**Soft pneumatic finger gripper for robot arms**

**Who it is for**
- Machine builders who make handling and packing lines for tableware and food. They fit the gripper to small robot arms as a bought-in unit.
- Their lines change between round and straight-sided ware that chips or bruises under hard jaws.

**What it must do**
- Hold 3 kg of dry ware while lifting at up to 1 g.
- Take work from 80 to 125 mm across.
- Make 80 grip cycles a minute.
- Let go when its air line is vented.
- Let a setter change the work size by hand and return to a noted setting within 5 mm on the work's diameter.
- Keep that setting against a 150 N radial push at a finger's base.

**Size and mass**
- 1 kg at most.
- No more than 180 mm below the robot's face, and 230 mm across with the fingers at rest.

**What it fits**
- Robot face ISO 9409-1-50-4-M6 as delivered: 50 mm bolt circle, 31.5 mm centring bore, 6 mm pin.
- Faces 40-4-M6 and 31.5-4-M5 with little change.
- Air from the customer's gripper controller: -70 to +100 kPa, 25 litres a minute, 6 mm tube. There is no electrical supply at the tool.
- The tool comes off the robot and goes back with one common hand tool, and fits one way round only.

**Surroundings**
- Indoor lines. Ware is normally dry, sometimes damp.
- Whatever touches the ware must be fit for food contact.

**Business**
- 200 a year.
- A middle-priced product: cost matters, but a dropped load costs the customer more.
- We have general machining, sheet-metal, moulding and assembly shops, with outside suppliers for castings, heat treatment, coatings and catalogue parts.

The designer's answer:

## What the lift asks of each finger

Three kilograms lifted at 1 g pulls with 3 × 19.6 = 59 N. I take a friction of 0.8 for dry silicone on ware. With four fingers, each must press with 59 / (4 × 0.8) = 18 N. With three it is 25 N, and with two 37 N.

I estimate that a finger 50 mm wide presses with 22 N at 100 kPa on round work that it wraps, and 15 N on a straight wall. Two or three such fingers therefore fail on round work, and four pass. They stand at 90 degrees and share one air line.

## A finger that is its own actuator

With air alone at the wrist, a cylinder and linkage would add pivots and still need soft pads. A hollow silicone finger does both jobs. Four ridges at 14.5 mm pitch unfold under pressure, while a 4 mm pad keeps its length, so the finger curls toward the pad.

Inside a ridge the chamber is about 21 by 42 mm. At 100 kPa the air pushes with about 88 N, some 12.6 mm from the pad's middle, which gives 1.1 N m before the walls take their share. I count on 0.9 N m at the root, which is 15 N at 60 mm or 22 N at 41 mm.

A finger moulded curled would grip at rest and need vacuum to let go. I mould it straight, so it springs open when vented, and vacuum spreads it further. The silicone is food grade, Shore A 70. The walls are 2 mm over the ridges and 2.8 mm at the sides.

## Setting the work size

Fixed mounting holes would have to stand 2.5 mm apart to give 5 mm steps on the diameter. Clearance holes for even M2.5 screws are 2.9 mm and would run together. Each finger module therefore slides in a slot, with a gap between opposite finger roots of 70 to 141 mm. At 70 mm, neighbouring bases are about 3 mm apart.

A round 5 mm plate with the same slots would weigh about 310 g more than a cross and take the tool to 1.2 kg. The cross has arms 32 mm wide, slots 19.1 mm wide and a span of 208.5 mm. A finger pressing with 22 N, 64.5 mm below the plate's middle, bends the two 6.45 by 5 mm rails with 1.4 N m, or about 26 MPa.

One M3 screw locks each module by pinching the arm between a clamp plate above and a steel block below. At 0.5 N m it pulls with 0.5 / (0.2 × 0.003) = 830 N. Two faces at a friction of 0.2 hold 330 N. A vee on the clamp plate points to ticks at every 5 mm of diameter.

## Sealing the finger's root

Glue would make a worn finger scrap its base. Instead, a 3.8 mm lip round the neck lies in a collar pocket 3.2 mm deep. Four screws draw the cap down and squeeze the lip by 16%. A spigot on the cap backs the neck from inside, so it can't fold inward and pull out.

## Coming off the robot with one screw

Bolting the tool on directly means four screws at each change. A plain set screw against a round stud would take up its 0.04 mm play sideways but would not pull the flange onto its seat. I use a cone-ended M8 side screw in a disc that stays on the robot. The cone bears on the upper flank of a groove in the stud and draws the flange up.

The severe case is the rated load with the tool held level. The payload gives 29.4 N × 128 mm = 3.8 N m at the seat, and the tool's own weight brings it to about 4.4 N m. Lifting at 1 g in that pose doubles it to 8.8 N m. The side screw's thread has a locking patch. Tightened to 1 N m above the patch's running torque, the screw should draw with 1000 N. That acts about 11 mm from the flange's edge, so the seat opens at 11 N m; the pull varies with the grease and must be measured before release. At 8.8 N m the 14 mm post is stressed to 8800 / 269 = 33 MPa.

A pin in the disc passes through the flange's only off-centre hole, so the tool seats one way only. Cone and stud are stainless 420 at 52 HRC, because the contact is narrow and used at every change.

## Making 200 a year

At this volume the metal is cut from solid. Disc, boss, post, stud and side screw are turned, then milled or drilled where needed. Cap, collar and clamp plate are milled from bar. The cross plate starts as a laser-cut blank. The fastening block is laser-cut, tapped and hardened.

Only the finger needs a mould. Its core has fins 121 mm round that must leave through throats 82 mm round, so the silicone stretches by 47% as it is stripped off. This calls for a flexible grade and a chamber without sharp corners.

## Air lines

Ports, tees, the cross and the 6 by 4 mm polyurethane tube are bought, as are the standard screws, the washers and the pin. Supply enters a cross over the left finger. Four bowed tubes link it and three tees in a ring, and a drop tube feeds each finger. The bows give the slack for the slides. The right drop tube is 9 mm shorter than a standard one, so that an 8 mm screwdriver passes over its tee to the side screw.

A finger holds about 30 cm³. Taking four from -70 to +100 kPa needs 4 × 30 × 1.7 = 0.2 litre, or 16 litres a minute at 80 cycles. At 25 litres a minute they fill in 0.5 s of each 0.75 s cycle, or longer as they swell.

## Assembly and service

Finger, collar, cap and port make a module that can be leak tested alone. The stud goes on the post and the cross plate under its foot. Each module's guide enters its slot from below. The clamp plate passes over the port and is screwed down, then the block slides in and the tubes follow.

The disc goes on the wrist, the stud enters it, and the side screw closes the joint. The corner screws stand beside the arm, so a finger can be changed without moving its slide.

## Check against the brief

- **Payload, 3 kg at 1 g:** to be tested on round work, where 4 × 22 × 0.8 = 70 N stands against 59 N. Missed on straight walls: 48 N there, or 42 N with a 5 mm gap to close, which allows about 0.4 g. Wet or greasy ware holds about half as well, so 3 kg with straight walls would then slip even at rest (24 N against 29 N). The ridges must grow deeper until each finger presses with 37 N even over that gap, twice what dry ware needs. Damp ware then has nothing to spare (4 × 37 × 0.4 = 59 N), so its friction must be measured; mass, width, filling time and the stretch off the core need working out again.
- **Work size:** met for 80 to 125 mm; the setting runs from 70 to 141 mm. Below 135 mm the four tips meet before they are fully curled.
- **80 cycles a minute:** to be tested with release by venting alone, which cuts filling to 0.3 s as drawn; the deeper ridges take more air, and so longer.
- **Letting go when vented:** to be tested. The fingers are moulded straight, but slides set to the ware's own size leave only 0.6 mm across the pads' ribs. They must be set wider by the 2.5 mm reading error and by any curl that the silicone keeps, which has to be measured. Lost pressure also drops the load. As venting must free the ware, the line needs an interlocked guard round the arm.
- **Return to a setting:** met; half a tick is 2.5 mm, and 5 mm is allowed.
- **150 N push at the base:** met, at 330 N.
- **Mass:** 896 g as drawn, which meets the 1 kg limit; to be worked out again with the deeper ridges and the latch.
- **Height:** met, 63.5 + 26 + 72 = 161.5 mm against 180 mm.
- **Width at rest:** 209 mm as drawn, over the fastening blocks at the widest setting, which meets the 230 mm limit; to be worked out again with the deeper ridges.
- **Robot faces:** 50-4-M6 is met, with four holes on a 50 mm circle, a 31.5 mm boss and a 6 mm pin hole, 2 mm deep. The disc is drilled for the other two. 40-4-M6 is met once a 25 mm boss is made, and 31.5-4-M5 once a 20 mm one is. Two M2 screws, 7 mm from the middle, hold the boss. M2.5 screws at 7.5 mm would leave a 20 mm boss no wall outside their sunk heads; these leave it 0.9 mm.
- **Air supply:** met for pressure and tube; flow goes with the cycle test.
- **Tool change:** open. One screwdriver does it, but it must show the torque, and the buyer has yet to say whether that counts as a common hand tool; the supply tube pulls out by hand, and the latch that is still to come must open by hand too. The pin allows one way round only.
- **Food contact:** not shown yet. The silicone is a food grade, but the coloured, post-cured finger needs a migration test.
- **Cost:** not costed; parts, mould and assembly must be priced for 200 a year before release.

The weak spots come from my own choices and stay open. The coupling has no second catch, though its screw is three turns from letting go, and it relies on the right torque. That second catch is missed for now: the disc needs a sprung latch, opened by hand, that carries the loaded tool even with the screw out. What it hooks on has to be worked out, as the groove's sloping flank would push a sprung pin back, and so has its room among the air tubes. The fittings hang on their tubes alone and still need ties through their eyes, with slack for the slides. The silicone may stretch by two thirds at its worst corner, so finger life must be tested. Overpressure protection lies in the controller, and shop air must never reach the tool. The tool therefore comes with a relief valve for its supply line, fixed to the robot's arm. It opens at 120 kPa, shuts under vacuum and is sized for a full shop line. The fingers must be tested at the pressure that it lets stand with such a line full open.

The model that follows has neither the deeper ridges nor the latch, and both hold up its release. The relief valve isn't in it either and has yet to be chosen.

design.py (build123d, millimetres) builds the pieces and their assembly, and ends with product, the parts list, where each made piece names the folder of its shop programs. Its other words: bodies: what moves as one, the first standing still; joins: how the copies of a body hold; joints: a tree, each at 0 in the pose drawn; after: joints that move first; holds_by: the pair that keeps a setting, or hand, or load; loose: taken away before the rest moves; stops: copies that meet at the end of a range; order: each copy with the way it comes from, and how far; show: about six seconds of the product at work; stands: false if it is held, hung or bolted down; mounted: what a wall, door or bench holds; prop: only held or worked on; flexes: a piece that bends as the hinge; hosted: borne by the machine named in part_of; slings: cloth or cord fast to two bodies; part_of: the larger machine; in_place: wound, tied or threaded where it sits; carries: the load of its use; yearly: how many are made in a year; spec: the ratings, loads, sizes and flows of such a product; drives: what moves each axis; tools: tool points with their payload. Part 1 of 2:

FILE: design.py
"""Four-finger soft pneumatic gripper: quick coupling, post, slotted cross plate and four silicone bellows fingers."""
from functools import cache
from math import acos, atan2, copysign, cos, degrees, radians, sin, tan

from build123d import *


UP = (Align.CENTER, Align.CENTER, Align.MIN)
DOWN = (Align.CENTER, Align.CENTER, Align.MAX)
PLATE_Z = 118  # top of the cross plate over the table
EDGE = 0.3  # broken edges
LEAD_IN = 0.5
CLEAR = {2: 2.4, 2.5: 2.9, 3: 3.4, 4: 4.5, 5: 5.5, 6: 6.6}  # clearance holes
PITCH = {2.5: 0.45, 3: 0.5, 4: 0.7, 5: 0.8, 6: 1, 8: 1.25}

# Cross plate
SPAN, PLATE_T, ARM_W = 208.5, 5, 32
ARM_TIP_ANGLE, ARM_TIP_R, ARM_ROOT_R, PLATE_CHAMFER = 30, 8, 12, 0.8
ARMS = (0, 90, 180, 270)  # right, back, left, front
GRIP_MIN, GRIP_MAX, GRIP = 70, 141, 100  # circle between the finger roots: least, most, as set
PAD_X = -10  # the finger's inner face, from its air port
PORT_MIN, PORT_MAX, PORT_R = (circle / 2 - PAD_X for circle in (GRIP_MIN, GRIP_MAX, GRIP))
SLOT_W, SLIDE_PLAY = 19.1, 0.2  # the slot, and the room between cap and arm
TICK_STEP, TICK_DEPTH, TICK_LONG, TICK_SHORT = 5, 0.3, 3.5, 2  # a tick at each 5 of grip circle and a long one at each 10
TICKS = [(circle / 2 - PAD_X, TICK_SHORT if circle % (2 * TICK_STEP) else TICK_LONG) for circle in range(GRIP_MIN, GRIP_MAX, TICK_STEP)]

# Post
FOOT_D, FOOT_H, FOOT_FLATS = 37, 6, 32
POST_D, POST_FILLET = 14, 4
FLANGE_D, FLANGE_T = 37, 5
FOOT_PILOT_D, FOOT_PILOT_H = 10, 3
FOOT_SCREW, FOOT_SCREW_L, FOOT_SCREW_R, FOOT_SINK_D = 4, 10, 14, 9
FOOT_SCREWS = [(FOOT_SCREW_R * cos(radians(a + 45)), FOOT_SCREW_R * sin(radians(a + 45))) for a in ARMS]
PIN_D, PIN_L, PIN_R, PIN_PROUD = 3, 14, 15, 2  # the pin stands in the disc and passes through the flange's only hole, so the tool seats one way only

# Coupling; its robot face is ISO 9409-1-50-4-M6, or -40-4-M6 and -31.5-4-M5 with another boss
FACE_H, DISC_D, DISC_T = 63.5, 65, 16
WRIST_BOLTS = ((50, 6), (40, 6), (31.5, 5))  # bolt circle, screw
WRIST_PINS, WRIST_PIN_DEPTH = ((25, 6), (-20, 6), (15.75, 5)), 2
HEAD_SLOT_W, HEAD_SLOT_DEPTH = 11, 11  # the heads clear the flange on all three bolt circles
RECESS_DEPTH, SOCKET_DEPTH = 3, 12
POST_H = FACE_H - DISC_T + RECESS_DEPTH
BOSS_D, BOSS_H, BOSS_HOLE = 31.5, 4, 7.5
BOSS_PILOT_D, BOSS_PILOT_H = 10, 2
BOSS_SCREW, BOSS_SCREW_L, BOSS_SCREW_X, BOSS_SINK_D, BOSS_SINK = 2, 5, 7, 4.2, 2.7  # the sunk heads leave a wall in a 20 boss too
STUD_D, STUD_H, STUD_PILOT_D, STUD_PILOT_H, STUD_SCREW, STUD_SCREW_L = 18, 8.7, 10, 2, 5, 20
STUD_R = 0.5  # its inside corners are round for the quench
GROOVE_Z, GROOVE_ROOT_D, GROOVE_FLAT, FLANK = 4.8, 9, 2.5, 20  # the flanks lean as the side screw's cone
SIDE_SCREW, SIDE_SCREW_Z, SIDE_THREAD_L = 8, 8, 10
SIDE_SINK_D, SIDE_CHAMFER, SIDE_SLOT_W, SIDE_SLOT_DEPTH = 9, 0.8, 1.2, 2.5
SIDE_SCREW_L, SIDE_POINT_D, SIDE_GUIDE_D = 27, 2.5, 6  # the shank runs in a reamed guide right up to the stud
SIDE_TAP_DEPTH, SIDE_CORE_D, SIDE_CORE_DEPTH = 13, 6.8, 15
FLANK_SLOPE = tan(radians(FLANK))
# The cone lies 3.9 deep on the groove's upper flank, over three turns from letting go, and draws the flange up against its seat.
# Greased and tightened to 1 N m over its locking patch's running torque it draws with 1000 N, which keeps the flange seated to 11 N m; the rated load held level asks 4.4.
# The cone then bears with 2200 MPa on faces of 52 HRC, and the shank is bent with 140 MPa.
SIDE_POINT_X = GROOVE_ROOT_D / 2 + ((SIDE_SCREW_Z + SIDE_POINT_D / 2) - (RECESS_DEPTH + GROOVE_Z + GROOVE_FLAT / 2)) / FLANK_SLOPE
WRIST_SCREW_L, WASHER_BORE, WASHER_D, WASHER_T = 14, 6.1, 9.9, 1.6
PIN_PRESS, PIN_PLAY, PIN_DRILL_D, STUD_TAP_DEPTH = 0.03, 0.1, 2.8, 14
PIN_IN = PIN_L - FLANGE_T - PIN_PROUD
FIT, G6 = 0.04, 0.02  # play of a pilot and of the g6 boss, taken off the shaft
SIDE_SHANK_D = SIDE_GUIDE_D - FIT
SIDE_CONE_L = (SIDE_SHANK_D - SIDE_POINT_D) / 2 / FLANK_SLOPE

# Finger base; x runs outward from the air port, z from the top of the cross plate
BASE_H, BASE_W, BASE_X = 21, 59, 17.5
BASE_END_W, BASE_FLAT, BASE_CORNER_R = 50, (-13.5, 5), 3
CAP_H, CAP_FLANGE_T = 7.5, 2
CROWN_Z, SEAM_Z, ROOT_Z = -PLATE_T - SLIDE_PLAY, -PLATE_T - CAP_H, -PLATE_T - BASE_H
CORNER_SCREW, CORNER_SCREW_L = 3, 8
CORNER_SCREWS = [(x, y) for x in (-14.4, 14.4) for y in (-23, 23)]
CROWN_X, CROWN_W, WING_X, WING_W, WING_DROP, CROWN_R, CROWN_EDGE_R = 17, 35, 11.2, 55, 2.3, 3.3, 1.5
GUIDE_L, GUIDE_W, GUIDE_R = 25, 19, 3.3
COLLAR_RIM, COLLAR_KNEE_H, COLLAR_KNEE_OUT, NECK_PLAY = 2.6, 4, 1.6, 0.1
CLAMP_W, CLAMP_T, CLAMP_TAIL_X, CLAMP_NOSE_X, CLAMP_CORNER_X, CLAMP_CHAMFER = 22, 3, -13, 19.5, 17, 1.3
CLAMP_R, POINTER_DEPTH, CLAMP_HOLE = 1, 1.7, 11.5  # the hole passes over the port's release collar
TONGUE_W, TONGUE_H, TONGUE_INSET = 18.6, 4.5, 0.2  # a beam under the nose carries the lock screw across the slot
CLAMP_SCREW, CLAMP_SCREW_L, CLAMP_SINK_D, CLAMP_SINK = 2.5, 6, 5.3, 1.5
CLAMP_SCREWS = [(x, y) for x in (-9.5, 9.5) for y in (-7.25, 7.25)]
LOCK_SCREW, LOCK_SCREW_L, LOCK_X, LOCK_SINK_D, LOCK_SINK = 3, 10, 16, 6, 1
BLOCK_W, BLOCK_T, BLOCK_NOSE_X, BLOCK_CORNER_X, BLOCK_R = 25, 3.42, 24, 21.5, 2
BLOCK_PLAY, NOTCH_DEPTH = 0.3, 3.6
NOTCH_X = GUIDE_L / 2 + 0.1
SPIGOT_H, SPIGOT_GRIP, GUIDE_TAP_DEPTH = 8, 0.1, 6

# Finger; s runs down the pad from the collar, and heights stand on the pad's face
# It is drawn as it is moulded, straight and vented; the curl round the work comes from the air pressure and is not in the mould
FINGER_L, FINGER_W, FINGER_T, TIP_W = 72, 50, 28.5, 34
NECK_W, NECK_T, NECK_PAD_R, NECK_BACK_R, NECK_FREE = 42, 18, 2.5, 7, 3
PAD_T, PAD_STEP, PAD_EDGE_R = 4, 1.2, 0.8
WALL, SIDE_WALL, CHAMBER_R = 2, 2.8, 1.5  # the walls set the finger's stiffness and stretch off the core; the chamber's corners at the pad are round against tearing
LIP_OUT, LIP_T, LIP_SQUEEZE, LIP_ROOM, SEAT_R = 2.5, 3.8, 0.6, 1.1, 8  # squeezed by 16%, the lip fills 82% of its seat
RIDGES, RIDGE_PITCH, CREST_R, VALLEY_R, SIDE_SHARE = 4, 14.5, 3.8, 1.5, 0.85
# Sections of the back: height, width, corner radius
ROOT, CREST, VALLEY = (16.4, 41, 7), (FINGER_T - PAD_STEP, 48, 8), (12, 43, 6)
FOLDS = [(k * RIDGE_PITCH / 2, *fold) for k, fold in enumerate((ROOT, *(CREST, VALLEY) * RIDGES))]
FLANK_STEPS = (0, 0.03, 0.08, 0.16, 0.28, 0.42, 0.58, 0.72, 0.83, 0.91, 0.96, 1)  # sections from crest to valley
PAD_PLAN, PAD_PLAN_R = ((1, 40), (6, FINGER_W), (53, FINGER_W), (FINGER_L, TIP_W)), 3  # place, width
STEP_H, STEP_FROM, STEP_TO = 1, 8, 12  # the pad is thicker at the root
# Wedge tip, on from the last valley: place, height, width, corner radius
WEDGE = (FOLDS[-1], (59.5, 11.7, 42, 5.6), (61.5, 10.9, 40.6, 5), (65, 8.7, 37.8, 3.8), (68, 6.2, 35.2, 2.6), (71, 3.6, 31.5, 1.2))
TIP_ROOM_ROWS = 3  # the wedge is cored through so many of these rows, and ends round
RIBS = [(s, 34, 1.6) for s in (37.5, 44.5, 51.5)] + [(s, 26, 1.3) for s in (60, 63, 66, 69)]  # place, length, radius
RIB_H = 0.9

# Air lines
TUBE_D, TUBE_BORE, TUBE_IN = 6, 4, 13.5
PORT_D, PORT_H, PORT_THREAD, PORT_THREAD_L, PORT_BORE, PORT_HOLE = 10, 15, 5, 4, 2.5, 10.4
PORT_TOP, RELEASE_D, RELEASE_H, RELEASE_T = 6, 10.5, 2.5, 1.4
RELEASE_SLEEVE_D, RELEASE_IN = 7.8, 4
PORT_SEAT_Z = PORT_TOP - RELEASE_H - PORT_H
UNION_ARM, UNION_D, UNION_HUB_D, UNION_HUB, UNION_COLLAR_D = 18.5, 11, 9.6, 2.5, 10
EYE_D, EYE_HOLE, EYE_AT, EYE_L = 6.4, 3.2, 7.3, 10.6
DROP_FREE, FEED_FREE, DROP_BEND, DROP_BEND_R = 31, 27.5, 14, 50  # free tube under a tee and under the cross
RIGHT_FREE = 22  # cut shorter, so that a screwdriver passes over the right tee to the side screw at every setting
UNION_POSES = ((180, 57), (262, 17), (103, 64), (324, 34))  # the way that each drop tube leans, and the heading of its union
# The front one leans outward, which gives the ring its slack for the widest setting
# Each ring tube: a union and the end of its run, the next union and its end, and how far the tube bows out
RING = {"Front right tube": (3, 1, 0, -1, 1.2), "Back right tube": (0, 1, 1, 1, 1.5), "Back left tube": (1, -1, 2, 1, 1.2), "Front left tube": (2, -1, 3, -1, 1.1)}
SUPPLY_L = 30

BOWL_WALL = 2.5
BOWL_FOOT_R, BOWL_FOOT_H = 27, 5
BOWL_SIDE = ((BOWL_FOOT_R, BOWL_FOOT_H), (36, 11.5), (43, 21), (47.4, 32), (49.6, 44), (50.3, 55))


def lerp(a, b, t):
    return [u + (v - u) * t for u, v in zip(a, b)]


def heading(angle):
    return Vector(cos(radians(angle)), sin(radians(angle)))


def on_pad(s, h=0):
    """The point (x, z) that lies s down the finger's pad and h behind its face."""
    return Vector(PAD_X + PAD_STEP + h, ROOT_Z - s)


def d_outline(x0, x1, width, pad_r, back_r):
    """The finger's section: small corners at the pad, round ones at the back."""
    with BuildSketch(mode=Mode.PRIVATE) as outline:
        with Locations(((x0 + x1) / 2, 0)):
            Rectangle(x1 - x0, width)
        fillet(outline.vertices().group_by(Axis.X)[-1], back_r)
        if pad_r:
            fillet(outline.vertices().group_by(Axis.X)[0], pad_r)
    return outline.sketch


def neck_outline(out=0):
    return d_outline(PAD_X - out, PAD_X + NECK_T + out, NECK_W + 2 * out, NECK_PAD_R + out, NECK_BACK_R + out)


def mouth_outline(out=0):
    height, width, corner = ROOT
    return d_outline(on_pad(0, PAD_T).X - out, on_pad(0, height - WALL).X + out, width - 2 * SIDE_WALL + 2 * out, CHAMBER_R + out, corner - WALL + out)


def flank(crest, valley, wall):
    """Half a ridge from the side, wall inside the skin: a round crest, a straight flank and a round valley."""
    top, bottom = on_pad(crest[0], crest[1] - CREST_R), on_pad(valley[0], valley[1] + VALLEY_R)
    gap = bottom - top
    facing = degrees(atan2(gap.Y, gap.X) + copysign(acos((CREST_R + VALLEY_R) / gap.length), valley[0] - crest[0]))
    over = [top + heading(facing * t) * (CREST_R - wall) for t in (0, 0.5, 1)]
    under = [bottom - heading(facing * t) * (VALLEY_R + wall) for t in (1, 0.5, 0)]
    return Wire([Edge.make_three_point_arc(*over), Edge.make_line(over[-1], under[0]), Edge.make_three_point_arc(*under)])


def finger_section(foot, top, width, pad_r, back_r):
    """A section across the finger, between two points of its side view."""
    way = Vector((top - foot).X, 0, (top - foot).Y)
    plane = Plane((foot.X, 0, foot.Y), x_dir=way, z_dir=way.cross(Vector(0, 1, 0)))
    return plane * d_outline(0, way.length, width, pad_r, min(back_r, way.length - pad_r - 0.3))


def bellows(wall, side_wall, floor, pad_r):
    """The four ridges, a wall inside the skin, down to floor behind the pad's face."""
    halves = []
    for k, pair in enumerate(zip(FOLDS, FOLDS[1:])):
        crest, valley = pair if k % 2 else pair[::-1]
        back, sections = flank(crest, valley, wall), []
        for t in FLANK_STEPS:
            side = min(t / SIDE_SHARE, 1)  # the ridge runs round the sides, with a flat web to the next
            width, corner = lerp(crest[2:], valley[2:], side * side * (3 - 2 * side))
            sections.append(finger_section(on_pad(crest[0] + (valley[0] - crest[0]) * t, floor), back @ t, width - 2 * side_wall, pad_r, corner - wall))
        halves.append(sections if k % 2 else sections[::-1])
    with BuildPart(mode=Mode.PRIVATE) as ridges:
        for sections in halves:
            loft(sections)
    return ridges.part


def wedge_sections(rows, wall, side_wall, floor, pad_r):
    return [finger_section(on_pad(s, floor), on_pad(s, height - wall), width - 2 * side_wall, pad_r, corner - wall) for s, height, width, corner in rows]


def finger_pad():
    """The flat wall that grips, and that keeps its length while the ridges unfold."""
    with BuildPart(mode=Mode.PRIVATE) as pad:
        with BuildSketch(Plane.YZ.offset(on_pad(0, PAD_T).X)) as plan:
            Polygon(*[(side * width / 2, ROOT_Z - s) for side in (1, -1) for s, width in PAD_PLAN[::-side]], align=None)
            fillet(plan.vertices().sort_by(Axis.Y)[:-2], PAD_PLAN_R)
        extrude(amount=-PAD_T - STEP_H)
        with BuildSketch(Plane.XZ):
            Polygon(on_pad(STEP_FROM, -STEP_H), on_pad(FINGER_L, -STEP_H), on_pad(FINGER_L), on_pad(STEP_TO), align=None)
        extrude(amount=FINGER_W, both=True, mode=Mode.SUBTRACT)
        across = pad.edges().filter_by(Axis.Y).sort_by(Axis.Z)[2:]
        fillet(pad.edges().filter_by(Axis.X, reverse=True) - across, PAD_EDGE_R)
    return pad.part


@cache
def finger_skin():
    """The finger's outside, as one solid."""
    with BuildPart() as skin:
        add(bellows(0, 0, PAD_T / 2, 0))
        loft(wedge_sections(WEDGE, 0, 0, PAD_T / 2, 0))
        extrude(Plane.XY.offset(SEAM_Z) * neck_outline(), ROOT_Z - SEAM_Z - NECK_FREE)
        add(finger_pad())
        extrude(Plane.XY.offset(SEAM_Z + LIP_SQUEEZE) * neck_outline(LIP_OUT), -LIP_T)
        for s, length, radius in RIBS:
            at = on_pad(s, radius - RIB_H)
            with BuildSketch(Plane.XY.offset(at.Y)):
                with Locations((at.X, 0)):
                    SlotOverall(length, 2 * radius, rotation=90)
                split(bisect_by=Plane.YZ.offset(at.X))
            revolve(axis=Axis((at.X, 0, at.Y), (0, 1, 0)))
    return skin.part


@cache
def finger_chamber():
    """The air space: one chamber in each ridge, joined along the pad. It runs from the mouth to the tip without a step or a sharp corner"""
    with BuildPart(mode=Mode.PRIVATE) as tip_room:
        loft(wedge_sections(WEDGE[:TIP_ROOM_ROWS], WALL, SIDE_WALL, PAD_T, CHAMBER_R))
        fillet(tip_room.faces().sort_by(Axis.Z)[0].edges(), CHAMBER_R - EDGE)
    with BuildPart() as chamber:
        extrude(Plane.XY.offset(ROOT_Z) * mouth_outline(), SEAM_Z - ROOT_Z + LIP_T)
        add(bellows(WALL, SIDE_WALL, PAD_T, CHAMBER_R))
        add(tip_room.part)
    return chamber.part


def make_finger():
    with BuildPart() as finger:
        add(finger_skin())
        add(finger_chamber(), mode=Mode.SUBTRACT)
    return finger.part


def both_sides(half):
    """The corners of an outline that is symmetric about x, from those on its +y side."""
    return [*half, *((x, -y) for x, y in half[::-1] if y)]


def rounded(corners, radius):
    with BuildSketch(mode=Mode.PRIVATE) as outline:
        Polygon(*corners, align=None)
        fillet(outline.vertices(), radius)
    return outline.sketch


def level(part, z):
    """The flat faces at that height."""
    return part.faces().filter_by(Plane.XY).filter_by(lambda face: abs(face.center().Z - z) < 1e-4)


def tapped(size, depth):
    """A blind tapped hole: the thread, and the core hole under it."""
    Hole(size / 2, depth)
    Hole((size - PITCH[size]) / 2, depth + 3 * PITCH[size])


def base_outline():
    return rounded(both_sides([(BASE_X, BASE_END_W / 2), (BASE_FLAT[1], BASE_W / 2), (BASE_FLAT[0], BASE_W / 2), (-BASE_X, BASE_END_W / 2)]), BASE_CORNER_R)


def crown_outline():
    """The cap's raised part, with its corners cleared for the screw heads."""
    with BuildSketch(mode=Mode.PRIVATE) as crown:
        Rectangle(2 * CROWN_X, CROWN_W)
        Rectangle(2 * WING_X, WING_W)
        inner = crown.vertices().filter_by(lambda v: abs(v.X) < CROWN_X and abs(v.Y) < WING_W / 2)
        outer = crown.vertices() - inner
        fillet(inner, CROWN_R)
        fillet(outer, CROWN_EDGE_R)
    return crown.sketch


def notch_outline():
    return rounded(both_sides([(2 * BASE_X, BLOCK_W / 2 + BLOCK_PLAY), (NOTCH_X, BLOCK_W / 2 + BLOCK_PLAY)]), BLOCK_R + BLOCK_PLAY)


def collar_slope(out):
    """The collar's lower outline, set out by so much."""
    return d_outline(PAD_X - COLLAR_RIM - out, PAD_X + NECK_T + COLLAR_RIM + out, NECK_W + 2 * (COLLAR_RIM + out), NECK_PAD_R + COLLAR_RIM + out, NECK_BACK_R + COLLAR_RIM + out)


def seat_outline():
    """The lip's seat; its round corners leave a wall to the corner screws."""
    out = LIP_OUT + LIP_ROOM
    return d_outline(PAD_X - out, PAD_X + NECK_T + out, NECK_W + 2 * out, SEAT_R, NECK_BACK_R + out)


def make_collar():
    knee_z = ROOT_Z + COLLAR_KNEE_H
    with BuildPart() as collar:
        rows = ((ROOT_Z, 0), (knee_z, COLLAR_KNEE_OUT), (SEAM_Z + 1, COLLAR_KNEE_OUT + SEAM_Z + 1 - knee_z))
        loft([Plane.XY.offset(z) * collar_slope(out) for z, out in rows], ruled=True)
        extrude(Plane.XY.offset(SEAM_Z) * base_outline(), -BASE_H, mode=Mode.INTERSECT)
        chamfer(level(collar, SEAM_Z).edges(), EDGE)
        extrude(Plane.XY.offset(SEAM_Z) * neck_outline(NECK_PLAY), -BASE_H, mode=Mode.SUBTRACT)
        extrude(Plane.XY.offset(SEAM_Z) * seat_outline(), LIP_SQUEEZE - LIP_T, mode=Mode.SUBTRACT)  # seat of the root lip
        chamfer([edge for z in (ROOT_Z, SEAM_Z, SEAM_Z + LIP_SQUEEZE - LIP_T) for edge in level(collar, z)[0].inner_wires()[0].edges()], EDGE)
        with Locations(Plane.XY.offset(SEAM_Z)), Locations(*CORNER_SCREWS):
            Hole(CORNER_SCREW / 2)
    return collar.part


def make_cap():
    flange_z = SEAM_Z + CAP_FLANGE_T
    with BuildPart() as cap:
        extrude(Plane.XY.offset(flange_z) * crown_outline(), CROWN_Z - flange_z)
        with BuildSketch(Plane.YZ):
            Polygon((WING_W / 2 + 1, CROWN_Z - WING_DROP), (WING_W / 2 + 1, 0), (ARM_W / 2, CROWN_Z), align=None)  # the wings slope away beside the arm
            mirror(about=Plane.YZ)
        extrude(amount=2 * BASE_X, both=True, mode=Mode.SUBTRACT)
        extrude(Plane.XY.offset(SEAM_Z) * base_outline(), CAP_FLANGE_T)
        chamfer(level(cap, SEAM_Z).edges(), EDGE)
        extrude(Plane.XY.offset(CROWN_Z) * notch_outline(), -NOTCH_DEPTH, mode=Mode.SUBTRACT)  # keeps the fastening block from turning
        with BuildSketch():
            RectangleRounded(GUIDE_L, GUIDE_W, GUIDE_R)  # runs in the slot and carries the clamp plate
        extrude(amount=CROWN_Z)
        extrude(Plane.XY.offset(SEAM_Z) * mouth_outline(SPIGOT_GRIP), -SPIGOT_H)  # backs the finger's neck
        chamfer(level(cap, SEAM_Z - SPIGOT_H).edges(), LEAD_IN)
        CounterBoreHole(PORT_THREAD / 2, PORT_HOLE / 2, -PORT_SEAT_Z)
        chamfer(level(cap, 0).edges(), EDGE)
        with Locations(*CLAMP_SCREWS):
            tapped(CLAMP_SCREW, GUIDE_TAP_DEPTH)
        with Locations(*CORNER_SCREWS):
            Cylinder(CLEAR[CORNER_SCREW] / 2, BASE_H, align=DOWN, mode=Mode.SUBTRACT)
    return cap.part


def clamp_outline():
    return rounded(both_sides([(CLAMP_NOSE_X, 0), (CLAMP_CORNER_X, CLAMP_W / 2), (CLAMP_TAIL_X, CLAMP_W / 2)]), CLAMP_R)


def tongue_nose(width):
    """The tongue's point and its corner at that width; it follows the clamp plate's nose."""
    point = CLAMP_NOSE_X - TONGUE_INSET
    return [(point, 0), (point - (CLAMP_NOSE_X - CLAMP_CORNER_X) * width / CLAMP_W, width / 2)]


def tongue_outline():
    with BuildSketch(mode=Mode.PRIVATE) as tongue:
        Polygon(*both_sides([*tongue_nose(TONGUE_W), (GUIDE_L / 2 + TONGUE_INSET, TONGUE_W / 2)]), align=None)
        back = tongue.vertices().group_by(Axis.X)[0]
        fillet(tongue.vertices() - back, GUIDE_R)
        fillet(back, CLAMP_R)
    return tongue.sketch


def make_clamp_plate():
    with BuildPart() as clamp:
        extrude(clamp_outline(), CLAMP_T)
        extrude(tongue_outline(), -TONGUE_H)
        chamfer(level(clamp, -TONGUE_H).edges(), EDGE)
        with BuildSketch(Plane.YZ):
            with Locations((-CLAMP_W / 2, CLAMP_T), (CLAMP_W / 2, CLAMP_T)):
                RegularPolygon(CLAMP_CHAMFER, 4)
        extrude(amount=GUIDE_L, both=True, mode=Mode.SUBTRACT)
        with BuildSketch(Plane.XZ):
            with Locations((0, CLAMP_T)):
                RegularPolygon(POINTER_DEPTH, 4)  # the vee points to the setting
        extrude(amount=CLAMP_W, both=True, mode=Mode.SUBTRACT)
        with Locations(-Plane.XY):
            CounterSinkHole(CLAMP_HOLE / 2, CLAMP_HOLE / 2 + LEAD_IN, counter_sink_angle=90)
        with Locations(Plane.XY.offset(CLAMP_T)):
            with Locations(*CLAMP_SCREWS):
                CounterBoreHole(CLEAR[CLAMP_SCREW] / 2, CLAMP_SINK_D / 2, CLAMP_SINK)
            with Locations((LOCK_X, 0)):
                Hole(CLEAR[LOCK_SCREW] / 2)
        with BuildSketch(Plane.XY.offset(CLAMP_T)):
            with Locations((LOCK_X + LOCK_SINK_D / 2, 0)):
                SlotCenterToCenter(LOCK_SINK_D, LOCK_SINK_D)
        extrude(amount=-LOCK_SINK, mode=Mode.SUBTRACT)
    return clamp.part


def block_outline():
    return rounded(both_sides([(BLOCK_NOSE_X, 0), (BLOCK_CORNER_X, BLOCK_W / 2), (NOTCH_X + BLOCK_PLAY, BLOCK_W / 2)]), BLOCK_R)


def make_fastening_block():
    with BuildPart() as block:
        extrude(block_outline(), BLOCK_T)
        with Locations((LOCK_X, 0)):
            Hole(LOCK_SCREW / 2)
    return block.part


def plate_outline():
    apex = SPAN / 2 + ARM_TIP_R * (1 / cos(radians(ARM_TIP_ANGLE)) - 1)
    with BuildSketch(mode=Mode.PRIVATE) as cross:
        with PolarLocations(0, len(ARMS)):
            Polygon(*both_sides([(apex, 0), (apex - ARM_W / 2 * tan(radians(ARM_TIP_ANGLE)), ARM_W / 2), (0, ARM_W / 2)]), align=None)
        fillet(cross.vertices().filter_by(lambda v: Vector(v).length > ARM_W), ARM_TIP_R)
        fillet(cross.vertices().filter_by(lambda v: Vector(v).length < ARM_W), ARM_ROOT_R)
    return cross.sketch


def slot_outline():
    """Its inner end stops the cap's guide, its pointed outer end the clamp plate's tongue."""
    nose = [(PORT_MAX + x, y) for x, y in tongue_nose(SLOT_W)]
    return rounded(both_sides([*nose, (PORT_MIN - GUIDE_L / 2, SLOT_W / 2)]), GUIDE_R)


def tick(length):
    """An engraved vee groove across the arm."""
    with BuildPart(mode=Mode.PRIVATE) as groove:
        with BuildSketch(Plane.XZ):
            Polygon((-TICK_DEPTH, 0), (0, -TICK_DEPTH), (TICK_DEPTH, 0), align=None)
        extrude(amount=length / 2, both=True)
        with Locations((0, -length / 2), (0, length / 2)):
            Cone(0, TICK_DEPTH, TICK_DEPTH, align=DOWN)
    return groove.part


def make_cross_plate():
    with BuildPart() as plate:
        extrude(plate_outline(), -PLATE_T)
        chamfer(plate.faces().filter_by(Plane.XY).edges(), PLATE_CHAMFER)
        with BuildSketch():
            with PolarLocations(0, len(ARMS)):
                add(slot_outline())
            Circle(FOOT_PILOT_D / 2)
        extrude(amount=-PLATE_T, mode=Mode.SUBTRACT)
        chamfer([edge for face in plate.faces().filter_by(Plane.XY) for wire in face.inner_wires() for edge in wire.edges()], EDGE)
        with Locations(-Plane.XY.offset(-PLATE_T)), Locations(*FOOT_SCREWS):
            CounterSinkHole(CLEAR[FOOT_SCREW] / 2, FOOT_SINK_D / 2, counter_sink_angle=90)
        for length in (TICK_LONG, TICK_SHORT):
            places = [(x, side * (CLAMP_W + length) / 2) for x, long in TICKS if long == length for side in (-1, 1)]
            groove = tick(length)
            with PolarLocations(0, len(ARMS)), Locations(*places):
                add(groove, mode=Mode.SUBTRACT)  # the scale that the clamp plate's vee points to
    return plate.part


def make_post():
    flange_r, under = (FLANGE_D - FIT) / 2, POST_H - FLANGE_T
    with BuildPart() as post:
        with BuildSketch(Plane.XZ) as section:
            Polygon((0, -FOOT_PILOT_H), ((FOOT_PILOT_D - FIT) / 2, -FOOT_PILOT_H), ((FOOT_PILOT_D - FIT) / 2, 0), (FOOT_D / 2, 0), (FOOT_D / 2, FOOT_H), (POST_D / 2, FOOT_H),
                    (POST_D / 2, under), (flange_r, under), (flange_r, POST_H), (0, POST_H), align=None)
            fillet(section.vertices().filter_by(lambda v: abs(v.X - POST_D / 2) < 1e-6), POST_FILLET)
            chamfer(section.vertices().filter_by(lambda v: v.X > POST_D or v.X > 0 > v.Y + 1), EDGE)
        revolve(axis=Axis.Z)
        with Locations((0, FOOT_FLATS, 0), (0, -FOOT_FLATS, 0)):
            Box(FOOT_D, FOOT_FLATS, 2 * FOOT_H + 1, mode=Mode.SUBTRACT)  # spanner flats
        with Locations((0, 0, POST_H)):
            Hole(STUD_PILOT_D / 2, STUD_PILOT_H + EDGE)
            chamfer(level(post, POST_H)[0].inner_wires()[0].edges(), LEAD_IN)
            tapped(STUD_SCREW, STUD_TAP_DEPTH)
        with Locations((0, -PIN_R, POST_H)):
            CounterSinkHole((PIN_D + PIN_PLAY) / 2, (PIN_D + PIN_PLAY) / 2 + LEAD_IN, FLANGE_T, 90)
        with Locations(*FOOT_SCREWS):
            Cylinder(FOOT_SCREW / 2, FOOT_H, align=UP, mode=Mode.SUBTRACT)
    return post.part


def make_stud():
    r, pilot_r, root_r = (STUD_D - FIT) / 2, (STUD_PILOT_D - FIT) / 2, GROOVE_ROOT_D / 2
    lip = GROOVE_FLAT / 2 + (r - root_r) * FLANK_SLOPE
    with BuildPart() as stud:
        with BuildSketch(Plane.XZ) as section:
            Polygon((0, -STUD_PILOT_H), (pilot_r, -STUD_PILOT_H), (pilot_r, 0), (r, 0), (r, GROOVE_Z - lip), (root_r, GROOVE_Z - GROOVE_FLAT / 2),
                    (root_r, GROOVE_Z + GROOVE_FLAT / 2), (r, GROOVE_Z + lip), (r, STUD_H), (0, STUD_H), align=None)
            fillet([*section.vertices().group_by(Axis.X)[1], section.vertices().sort_by_distance((pilot_r, 0))[0]], STUD_R)
            chamfer([section.vertices().group_by(Axis.Y)[end].sort_by(Axis.X)[-1] for end in (0, -1)], EDGE)
        revolve(axis=Axis.Z)
        Hole(CLEAR[STUD_SCREW] / 2)
    return stud.part


def make_robot_disc():
    with BuildPart() as disc:
        Cylinder(DISC_D / 2, DISC_T, align=UP)
        for d, depth in ((FLANGE_D, RECESS_DEPTH), (STUD_D, SOCKET_DEPTH), (BOSS_PILOT_D, DISC_T)):
            Cylinder(d / 2, depth, align=UP, mode=Mode.SUBTRACT)
        chamfer([*level(disc, 0).edges(), *level(disc, DISC_T).edges(), *level(disc, RECESS_DEPTH)[0].inner_wires()[0].edges()], LEAD_IN)
        outer, inner = WRIST_BOLTS[0][0] / 2, WRIST_BOLTS[-1][0] / 2
        with BuildSketch():
            with PolarLocations((outer + inner) / 2, 4, start_angle=45):
                SlotCenterToCenter(outer - inner, HEAD_SLOT_W)
        extrude(amount=HEAD_SLOT_DEPTH, mode=Mode.SUBTRACT)
        with Locations((0, 0, DISC_T)):
            for circle, screw in WRIST_BOLTS:
                with PolarLocations(circle / 2, 4, start_angle=45):
                    Hole(CLEAR[screw] / 2)
            for y, d in WRIST_PINS:
                with Locations((0, y)):
                    Hole(d / 2, WRIST_PIN_DEPTH)
                    Cone(d / 2, d / 2 + EDGE, EDGE, align=DOWN, mode=Mode.SUBTRACT)
            with Locations((-BOSS_SCREW_X, 0), (BOSS_SCREW_X, 0)):
                Hole(BOSS_SCREW / 2, DISC_T - SOCKET_DEPTH)
        with Locations(Plane((0, -PIN_R, RECESS_DEPTH), z_dir=(0, 0, -1))):
            CounterSinkHole((PIN_D - PIN_PRESS) / 2, PIN_D / 2 + EDGE, PIN_IN, 90)
            Hole(PIN_DRILL_D / 2, PIN_IN + 1)
        with Locations(Plane((DISC_D / 2, 0, SIDE_SCREW_Z), z_dir=(1, 0, 0))):
            CounterSinkHole(SIDE_SCREW / 2, SIDE_SINK_D / 2, SIDE_TAP_DEPTH, 90)
            Hole(SIDE_CORE_D / 2, SIDE_CORE_DEPTH)
            with Locations((0, 0, -SIDE_CORE_DEPTH)):
                CounterSinkHole(SIDE_GUIDE_D / 2, SIDE_CORE_D / 2, DISC_D / 2 - SIDE_CORE_DEPTH, 118)
    return disc.part


def make_centring_boss():
    with BuildPart() as boss:
        Cylinder((BOSS_D - G6) / 2, BOSS_H, align=UP)
        Cylinder((BOSS_PILOT_D - FIT) / 2, BOSS_PILOT_H, align=DOWN)
        chamfer(level(boss, BOSS_H).edges(), LEAD_IN)
        chamfer(level(boss, -BOSS_PILOT_H).edges(), EDGE)
        with Locations((0, 0, BOSS_H)):
            Hole(BOSS_HOLE / 2)
            with Locations((-BOSS_SCREW_X, 0), (BOSS_SCREW_X, 0)):
                CounterBoreHole(CLEAR[BOSS_SCREW] / 2, BOSS_SINK_D / 2, BOSS_SINK)
    return boss.part


def make_side_screw():
    """Its cone point stands on z = 0."""
    with BuildPart() as screw:
        Cone(SIDE_POINT_D / 2, SIDE_SHANK_D / 2, SIDE_CONE_L, align=UP)
        with Locations((0, 0, SIDE_CONE_L)):
            Cylinder(SIDE_SHANK_D / 2, SIDE_SCREW_L - SIDE_CONE_L, align=UP)
        with Locations((0, 0, SIDE_SCREW_L)):
            Cylinder(SIDE_SCREW / 2, SIDE_THREAD_L, align=DOWN)
            chamfer(screw.edges().filter_by(GeomType.CIRCLE).group_by(SortBy.RADIUS)[-1], SIDE_CHAMFER)
            Box(SIDE_SCREW, SIDE_SLOT_W, SIDE_SLOT_DEPTH, align=DOWN, mode=Mode.SUBTRACT)
    return screw.part


def make_cap_screw(size, length):
    """ISO 4762"""
    head, key = {2: (3.8, 1.5), 2.5: (4.5, 2), 3: (5.5, 2.5), 6: (10, 5)}[size]
    with BuildPart() as screw:
        Cylinder(head / 2, size, align=UP)
        Cylinder(size / 2, length, align=DOWN)
        chamfer(level(screw, size).edges(), size * 0.08)
        chamfer(level(screw, -length).edges(), size * 0.12)
        with BuildSketch(Plane.XY.offset(size)):
            RegularPolygon(key / 2, 6, major_radius=False)
        extrude(amount=-size * 0.55, mode=Mode.SUBTRACT)
    return screw.part


def make_stud_screw():
    """ISO 7380 M5; its head stands in the disc's pilot hole."""
    head, rim, top, height, key = 9.5, 0.4, 3.8, 2.75, 3
    with BuildPart() as screw:
        with BuildSketch(Plane.XZ):
            with BuildLine():
                Polyline((top / 2, height), (0, height), (0, 0), (head / 2, 0), (head / 2, rim))
                RadiusArc((head / 2, rim), (top / 2, height), -head * 0.6)
            make_face()
        revolve(axis=Axis.Z)
        Cylinder(STUD_SCREW / 2, STUD_SCREW_L, align=DOWN)
        chamfer(level(screw, -STUD_SCREW_L).edges(), STUD_SCREW * 0.12)
        with BuildSketch(Plane.XY.offset(height)):
            RegularPolygon(key / 2, 6, major_radius=False)
        extrude(amount=-2, mode=Mode.SUBTRACT)
    return screw.part


def make_foot_screw():
    """ISO 10642 M4"""
    with BuildPart() as screw:
        Cone(FOOT_SCREW / 2, FOOT_SINK_D / 2, (FOOT_SINK_D - FOOT_SCREW) / 2, align=DOWN)
        Cylinder(FOOT_SCREW / 2, FOOT_SCREW_L, align=DOWN)
        chamfer(level(screw, -FOOT_SCREW_L).edges(), 0.4)
        with BuildSketch():
            RegularPolygon(2.5 / 2, 6, major_radius=False)
        extrude(amount=-1.8, mode=Mode.SUBTRACT)
    return screw.part


def make_spring_washer():
    """DIN 7980 M6, pressed flat"""
    with BuildPart() as washer:
        Cylinder(WASHER_D / 2, WASHER_T, align=UP)
        Hole(WASHER_BORE / 2)
        with Locations(Location((WASHER_D / 2, 0, WASHER_T / 2), (30, 0, 0))):
            Box(WASHER_D / 2, EDGE, 4 * WASHER_T, mode=Mode.SUBTRACT)
    return washer.part


def make_clocking_pin():
    """ISO 2338"""
    with BuildPart() as pin:
        Cylinder(PIN_D / 2, PIN_L, align=UP)
        chamfer(pin.edges().filter_by(GeomType.CIRCLE), EDGE)
    return pin.part


def make_port_body():
    """Round push-in fitting; a key in its bore screws it down on the sealing ring that lies in its face at z = 0."""
    with BuildPart() as body:
        Cylinder(PORT_D / 2, PORT_H, align=UP)
        Cylinder(PORT_THREAD / 2, PORT_THREAD_L, align=DOWN)
        chamfer([*level(body, PORT_H).edges(), *level(body, -PORT_THREAD_L).edges()], LEAD_IN)
        with BuildSketch():
            RegularPolygon(PORT_BORE / 2, 6, major_radius=False)
        extrude(amount=PORT_H, both=True, mode=Mode.SUBTRACT)
        with Locations((0, 0, PORT_H)):
            CounterBoreHole(TUBE_D / 2, RELEASE_SLEEVE_D / 2, RELEASE_IN + 1, TUBE_IN - RELEASE_H)
    return body.part


def make_release_collar():
    with BuildPart() as collar:
        with Locations((0, 0, PORT_H + RELEASE_H)):
            Cylinder(RELEASE_D / 2, RELEASE_T, align=DOWN)
            fillet(collar.edges().filter_by(GeomType.CIRCLE), 0.4)
            Cylinder(RELEASE_SLEEVE_D / 2, RELEASE_H + RELEASE_IN, align=DOWN)
            Hole(TUBE_D / 2 + 0.05)
    return collar.part


def make_union(ways):
    """Push-in union with its release collars: the run lies along x, a branch points down, and a fourth way up."""
    arms = [Plane((0, 0, 0), z_dir=way) for way in ((1, 0, 0), (-1, 0, 0), (0, 0, -1), (0, 0, 1))[:ways]]
    eyes = [(x, z) for x in (-EYE_AT, EYE_AT) for z in (-EYE_AT, EYE_AT) if (z < 0 if ways == 3 else x * z < 0)]
    with BuildPart(mode=Mode.PRIVATE) as arm:
        with Locations((0, 0, UNION_HUB)):
            Cylinder(UNION_D / 2, UNION_ARM - RELEASE_H - UNION_HUB, align=UP)
        fillet(arm.edges().filter_by(GeomType.CIRCLE), 0.6)
        with Locations((0, 0, UNION_ARM)):
            Cylinder(UNION_COLLAR_D / 2, RELEASE_T, align=DOWN)
            Cylinder(RELEASE_SLEEVE_D / 2, UNION_ARM - UNION_HUB, align=DOWN)
        chamfer(level(arm, UNION_ARM).edges(), EDGE)
    with BuildPart() as union:
        Cylinder(UNION_HUB_D / 2, 2 * UNION_HUB + 2, rotation=(0, 90, 0))
        with Locations(*arms):
            add(arm.part)
        with BuildSketch(Plane.XZ):
            with Locations(*eyes):
                Circle(EYE_D / 2)
        extrude(amount=EYE_L / 2, both=True)
        with BuildSketch(Plane.XZ):
            with Locations(*eyes):
                Circle(EYE_HOLE / 2)
        extrude(amount=UNION_D, both=True, mode=Mode.SUBTRACT)
        with Locations(*arms), Locations((0, 0, UNION_ARM)):
            CounterBoreHole(TUBE_BORE / 2 - 0.1, TUBE_D / 2, TUBE_IN, UNION_ARM)
    return union.part


def drop_path(free):
    """From the floor of the port, with a slight lean toward +x, to the floor of the union's branch."""
    with BuildLine(Plane.XZ, mode=Mode.PRIVATE) as path:
        rise = Line((0, PORT_TOP - TUBE_IN), (0, PORT_TOP + 1))
        bend = JernArc((0, PORT_TOP + 1), (0, 1), DROP_BEND_R, -DROP_BEND)
        PolarLine(bend @ 1, free - 1 - bend.length + TUBE_IN, 90 - DROP_BEND)
    return Wire(path.edges())


def make_drop_tube(free):
    with BuildPart() as tube:
        with BuildSketch(Plane.XY.offset(PORT_TOP - TUBE_IN)):
            Circle(TUBE_D / 2)
            Circle(TUBE_BORE / 2, mode=Mode.SUBTRACT)
        sweep(path=drop_path(free))
    return tube.part


def make_supply_tube():
    """The line from the controller runs on along the robot's arm; only its end is drawn"""
    with BuildPart() as tube:
        Cylinder(TUBE_D / 2, TUBE_IN + SUPPLY_L, align=UP)
        Hole(TUBE_BORE / 2)
    return tube.part


def make_bowl():
    inside = [(0, BOWL_FOOT_H + BOWL_WALL), *((r - BOWL_WALL * k, z + BOWL_WALL * (1 - k)) for (r, z), k in zip(BOWL_SIDE, (0.1, 0.5, 0.8, 0.9, 1, 1)))]
    with BuildPart() as bowl:
        with BuildSketch(Plane.XZ):
            with BuildLine():
                Spline(BOWL_SIDE)
                RadiusArc(BOWL_SIDE[-1], inside[-1], -BOWL_WALL * 0.55)
                Spline(inside[1:])
                Polyline(inside[1], inside[0], (0, BOWL_FOOT_H - 1), (BOWL_FOOT_R - 4, BOWL_FOOT_H - 1), (BOWL_FOOT_R - 3, 0), (BOWL_FOOT_R - 1, 0), BOWL_SIDE[0])
            make_face()
        revolve(axis=Axis.Z)
    return bowl.part


PLATE_AT = Pos(0, 0, PLATE_Z)
DISC_AT = PLATE_AT * Pos(0, 0, FACE_H - DISC_T)
OVER = Rot(180, 0, 0)
MODULES = [PLATE_AT * Rot(0, 0, angle) * Pos(PORT_R, 0, 0) for angle in ARMS]
DROPS = [Pos(module.position) * Rot(0, 0, lean) for module, (lean, _) in zip(MODULES, UNION_POSES)]
DROP_ENDS = [drop_path(free) @ 1 for free in (RIGHT_FREE, DROP_FREE, FEED_FREE, DROP_FREE)]
UNIONS = [drop * Pos(end) * Rot(0, DROP_BEND, 0) * Pos(0, 0, UNION_ARM - TUBE_IN) * Rot(0, 0, turn - lean) for drop, end, (lean, turn) in zip(DROPS, DROP_ENDS, UNION_POSES)]
WRIST_SEATS = [DISC_AT * Rot(0, 0, angle + 45) * Pos(WRIST_BOLTS[0][0] / 2, 0, HEAD_SLOT_DEPTH) * OVER for angle in ARMS]


def make_ring_tube(name):
    first, first_end, second, second_end, bow = RING[name]
    a0, a1 = ((UNIONS[first] * Pos(first_end * x, 0, 0)).position for x in (UNION_ARM - TUBE_IN, UNION_ARM + 1))
    b0, b1 = ((UNIONS[second] * Pos(second_end * x, 0, 0)).position for x in (UNION_ARM - TUBE_IN, UNION_ARM + 1))
    reach = (b1 - a1).length * bow / 3
    with BuildPart() as tube:
        with BuildLine():
            Line(a0, a1)
            Bezier(a1, a1 + (a1 - a0).normalized() * reach, b1 + (b1 - b0).normalized() * reach, b1)
            Line(b1, b0)
        with BuildSketch(Plane(a0, z_dir=a1 - a0)):
            Circle(TUBE_D / 2)
            Circle(TUBE_BORE / 2, mode=Mode.SUBTRACT)
        sweep()
    return tube.part

if __name__ == "__main__":
    finger, collar, cap, clamp_plate, block = make_finger(), make_collar(), make_cap(), make_clamp_plate(), make_fastening_block()
    port_body, release_collar, drop_tube, tee = make_port_body(), make_release_collar(), make_drop_tube(DROP_FREE), make_union(3)
    corner_screw, clamp_screw = make_cap_screw(CORNER_SCREW, CORNER_SCREW_L), make_cap_screw(CLAMP_SCREW, CLAMP_SCREW_L)
    lock_screw, boss_screw = make_cap_screw(LOCK_SCREW, LOCK_SCREW_L), make_cap_screw(BOSS_SCREW, BOSS_SCREW_L)
    wrist_screw, washer, foot_screw = make_cap_screw(WRIST_BOLTS[0][1], WRIST_SCREW_L), make_spring_washer(), make_foot_screw()
    assembly = Compound(children=[
        DISC_AT * make_robot_disc(),  # Robot disc-1
        DISC_AT * Pos(0, 0, DISC_T) * make_centring_boss(),  # Centring boss-1
        *[DISC_AT * Pos(x, 0, DISC_T + BOSS_H - BOSS_SINK) * boss_screw for x in (-BOSS_SCREW_X, BOSS_SCREW_X)],  # Boss screw
        *[seat * washer for seat in WRIST_SEATS],  # Spring washer
        *[seat * Pos(0, 0, WASHER_T) * wrist_screw for seat in WRIST_SEATS],  # Wrist screw
        DISC_AT * Pos(SIDE_POINT_X, 0, SIDE_SCREW_Z) * Rot(0, 90, 0) * make_side_screw(),  # Side screw-1
        PLATE_AT * make_post(),  # Post-1
        PLATE_AT * Pos(0, 0, POST_H) * make_stud(),  # Stud-1
        PLATE_AT * Pos(0, 0, POST_H + STUD_H) * make_stud_screw(),  # Stud screw-1
        DISC_AT * Pos(0, -PIN_R, RECESS_DEPTH + PIN_IN - PIN_L) * make_clocking_pin(),  # Clocking pin-1
        PLATE_AT * make_cross_plate(),  # Cross plate-1
        *[PLATE_AT * Pos(x, y, -PLATE_T) * OVER * foot_screw for x, y in FOOT_SCREWS],  # Foot screw
        *[module * finger for module in MODULES],  # Finger
        *[module * collar for module in MODULES],  # Collar
        *[module * cap for module in MODULES],  # Cap
        *[module * Pos(x, y, SEAM_Z + CAP_FLANGE_T) * corner_screw for module in MODULES for x, y in CORNER_SCREWS],  # Corner screw
        *[module * clamp_plate for module in MODULES],  # Clamp plate
        *[module * Pos(x, y, CLAMP_T - CLAMP_SINK) * clamp_screw for module in MODULES for x, y in CLAMP_SCREWS],  # Clamp screw
        *[module * Pos(0, 0, -PLATE_T - BLOCK_T) * block for module in MODULES],  # Fastening block
        *[module * Pos(LOCK_X, 0, CLAMP_T - LOCK_SINK) * lock_screw for module in MODULES],  # Lock screw
        *[module * Pos(0, 0, PORT_SEAT_Z) * port_body for module in MODULES],  # Port body
        *[module * Pos(0, 0, PORT_SEAT_Z) * release_collar for module in MODULES],  # Release collar
        DROPS[0] * make_drop_tube(RIGHT_FREE),  # Right drop tube-1
        *[DROPS[k] * drop_tube for k in (1, 3)],  # Drop tube
        DROPS[2] * make_drop_tube(FEED_FREE),  # Short drop tube-1
        *[UNIONS[k] * tee for k in (0, 1, 3)],  # Union tee
        UNIONS[2] * make_union(4),  # Union cross-1
        make_ring_tube("Front right tube"),  # Front right tube-1
        make_ring_tube("Back right tube"),  # Back right tube-1
        make_ring_tube("Back left tube"),  # Back left tube-1
        make_ring_tube("Front left tube"),  # Front left tube-1
        UNIONS[2] * Pos(0, 0, UNION_ARM - TUBE_IN) * make_supply_tube(),  # Supply tube-1
        make_bowl(),  # Bowl-1
    ])

SIDES = ("right", "back", "left", "front")
BEND_AT = (PAD_X + NECK_T / 2, 0, ROOT_Z)  # a finger curls along all its ridges while its neck stays in the collar
BEND_RANGE = [-35, 48]  # the tip goes 42 outward under vacuum and 51 inward under pressure; at settings under 135 the four tips meet before that
OPEN, SQUEEZE, WRAP = -20, 1, 22
WIDEST, WIDEST_LEAN = PORT_MAX - PORT_R, -30  # at the widest setting the ring draws the drop tubes inward
BOWL_AWAY = 50
PORT = "push-in pneumatic fitting M5, 6 mm tube, round body with hexagon socket and sealing ring, vacuum to 10 bar"
CLEAR_ANODISED, BLACK_ANODISED = {"material": "aluminium 6061-T6", "finish": "aluminium"}, {"material": "aluminium 6061-T6", "finish": "black anodised"}
HIGH_STRENGTH = {"material": "aluminium 7075-T6"}
AIR_TUBE = {"bought": "polyurethane air tube 6 x 4, vacuum to 8 bar, cut to length", "material": "TPU", "finish": "clear", "tube": TUBE_D}
STAINLESS = {"material": "stainless steel 304", "finish": "stainless steel"}


def thread(size, start, end, male=False):
    return {"male": male, "d": size, "pitch": PITCH[size], "from": list(start), "to": list(end)}


def point(place, x=0, y=0, z=0):
    return [round(v, 3) for v in (place * Pos(x, y, z)).position]


def way(place, x=0, y=0, z=0):
    return [round(v, 4) for v in (place * Pos(x, y, z)).position - place.position]


def copies(name, count, module=0):
    return [f"{name}-{module * count + k + 1}" for k in range(count)]


def fingers(angle):
    return {f"{side} finger": angle for side in SIDES}


def setting(travel, lean):
    return {**{f"{side} slide": travel for side in SIDES}, **{f"{side} tube": lean for side in SIDES}}


UNION_NAMES = ("Union tee-1", "Union tee-2", "Union cross-1", "Union tee-3")
DROP_NAMES = ("Right drop tube-1", "Drop tube-1", "Short drop tube-1", "Drop tube-2")
IN_MODULE = {"Collar": 1, "Cap": 1, "Corner screw": 4, "Clamp plate": 1, "Clamp screw": 4, "Fastening block": 1, "Lock screw": 1, "Port body": 1, "Release collar": 1}


def module_steps(k):
    n = k + 1
    return {"group": f"{SIDES[k]} finger module", "steps": [
        {"put": [f"Finger-{n}"]},
        {"put": [f"Collar-{n}"], "from": [0, 0, 1], "travel": 20},
        {"put": [f"Cap-{n}"], "from": [0, 0, 1], "travel": 15},
        {"put": copies("Corner screw", 4, k), "from": [0, 0, 1], "travel": 15},
        {"put": [f"Port body-{n}", f"Release collar-{n}"], "from": [0, 0, 1], "travel": 20}]}


product = {
    "name": "Four-finger soft pneumatic gripper",
    "yearly": 200,
    "pieces": {
        "Robot disc": {"folder": "robot_disc", **CLEAR_ANODISED, **HIGH_STRENGTH, "threads": [thread(SIDE_SCREW, (DISC_D / 2, 0, SIDE_SCREW_Z), (DISC_D / 2 - SIDE_TAP_DEPTH, 0, SIDE_SCREW_Z))]},
        "Centring boss": {"folder": "centring_boss", **CLEAR_ANODISED},
        "Side screw": {"folder": "side_screw", "material": "stainless steel 420", "finish": "stainless steel", "threads": [thread(SIDE_SCREW, (0, 0, SIDE_SCREW_L - SIDE_THREAD_L), (0, 0, SIDE_SCREW_L), True)]},
        "Post": {"folder": "post", **CLEAR_ANODISED},
        "Stud": {"folder": "stud", "material": "stainless steel 420", "finish": "stainless steel"},
        "Cross plate": {"folder": "cross_plate", **CLEAR_ANODISED, **HIGH_STRENGTH},
        "Finger": {"folder": "finger", "material": "silicone", "finish": "#1a1eb4 silicone rubber"},  # food grade, Shore A 70, post-cured
        "Collar": {"folder": "collar", **BLACK_ANODISED},
        "Cap": {"folder": "cap", **BLACK_ANODISED},
        "Clamp plate": {"folder": "clamp_plate", **BLACK_ANODISED, **HIGH_STRENGTH},
        "Fastening block": {"folder": "fastening_block", "material": "alloy steel 42CrMo4", "finish": "nickel"},
        "Boss screw": {"bought": f"ISO4762 M{BOSS_SCREW}x{BOSS_SCREW_L}", **STAINLESS},
        "Wrist screw": {"bought": f"ISO4762 M6x{WRIST_SCREW_L}", "hosted": True, **STAINLESS},
        "Spring washer": {"bought": "spring lock washer M6, DIN 7980, square section, 6.1 x 9.9 x 1.6", "grams": 0.6, **STAINLESS},
        "Stud screw": {"bought": f"ISO7380 M{STUD_SCREW}x{STUD_SCREW_L}", **STAINLESS},
        "Clocking pin": {"bought": f"ISO2338 {PIN_D}x{PIN_L}", **STAINLESS},
        "Foot screw": {"bought": f"ISO10642 M{FOOT_SCREW}x{FOOT_SCREW_L}", **STAINLESS},
        "Corner screw": {"bought": f"ISO4762 M{CORNER_SCREW}x{CORNER_SCREW_L}", **STAINLESS},
        "Clamp screw": {"bought": f"ISO4762 M{CLAMP_SCREW}x{CLAMP_SCREW_L}", **STAINLESS},
        "Lock screw": {"bought": f"ISO4762 M{LOCK_SCREW}x{LOCK_SCREW_L}", **STAINLESS},
        "Port body": {"bought": PORT, "material": "brass", "finish": "nickel", "grams": 6, "threads": [thread(PORT_THREAD, (0, 0, 0), (0, 0, -PORT_THREAD_L), True)]},
        "Release collar": {"bought": PORT, "material": "pom", "finish": "#1f8fe8 plastic", "grams": 0.3},
        **{name: AIR_TUBE for name in ("Drop tube", "Right drop tube", "Short drop tube", *RING, "Supply tube")},
        "Union tee": {"bought": "push-in pneumatic union tee, 6 mm tube, vacuum to 10 bar", "material": "PBT", "finish": "#d4d5d6 plastic", "grams": 4.4},
        "Union cross": {"bought": "push-in pneumatic union cross, 6 mm tube, vacuum to 10 bar", "material": "PBT", "finish": "#d4d5d6 plastic", "grams": 5.8},
        "Bowl": {"bought": "porcelain bowl 100 x 56", "material": "porcelain", "finish": "white paint", "grams": 160, "prop": True},
    },
    "bodies": {
        "frame": ["Robot disc-1"],
        **{f"{side} module": [copy for name, count in IN_MODULE.items() for copy in copies(name, count, k)] for k, side in enumerate(SIDES)},
        **{f"{side} bellows": [f"Finger-{k + 1}"] for k, side in enumerate(SIDES)},
        **{f"{side} air line": [DROP_NAMES[k], UNION_NAMES[k], *(f"{name}-1" for name, ends in RING.items() if ends[0] == k), *["Supply tube-1"] * (side == "left")] for k, side in enumerate(SIDES)},
        "bowl": ["Bowl-1"],
    },
    "joins": [
        ["Clocking pin-1", "Robot disc-1", "press"],
        ["Supply tube-1", "Union cross-1", "press"],
        *([DROP_NAMES[k], end, "press"] for k in range(4) for end in (f"Port body-{k + 1}", UNION_NAMES[k])),
        *([f"{name}-1", UNION_NAMES[k], "press"] for name, ends in RING.items() for k in (ends[0], ends[2])),
    ],
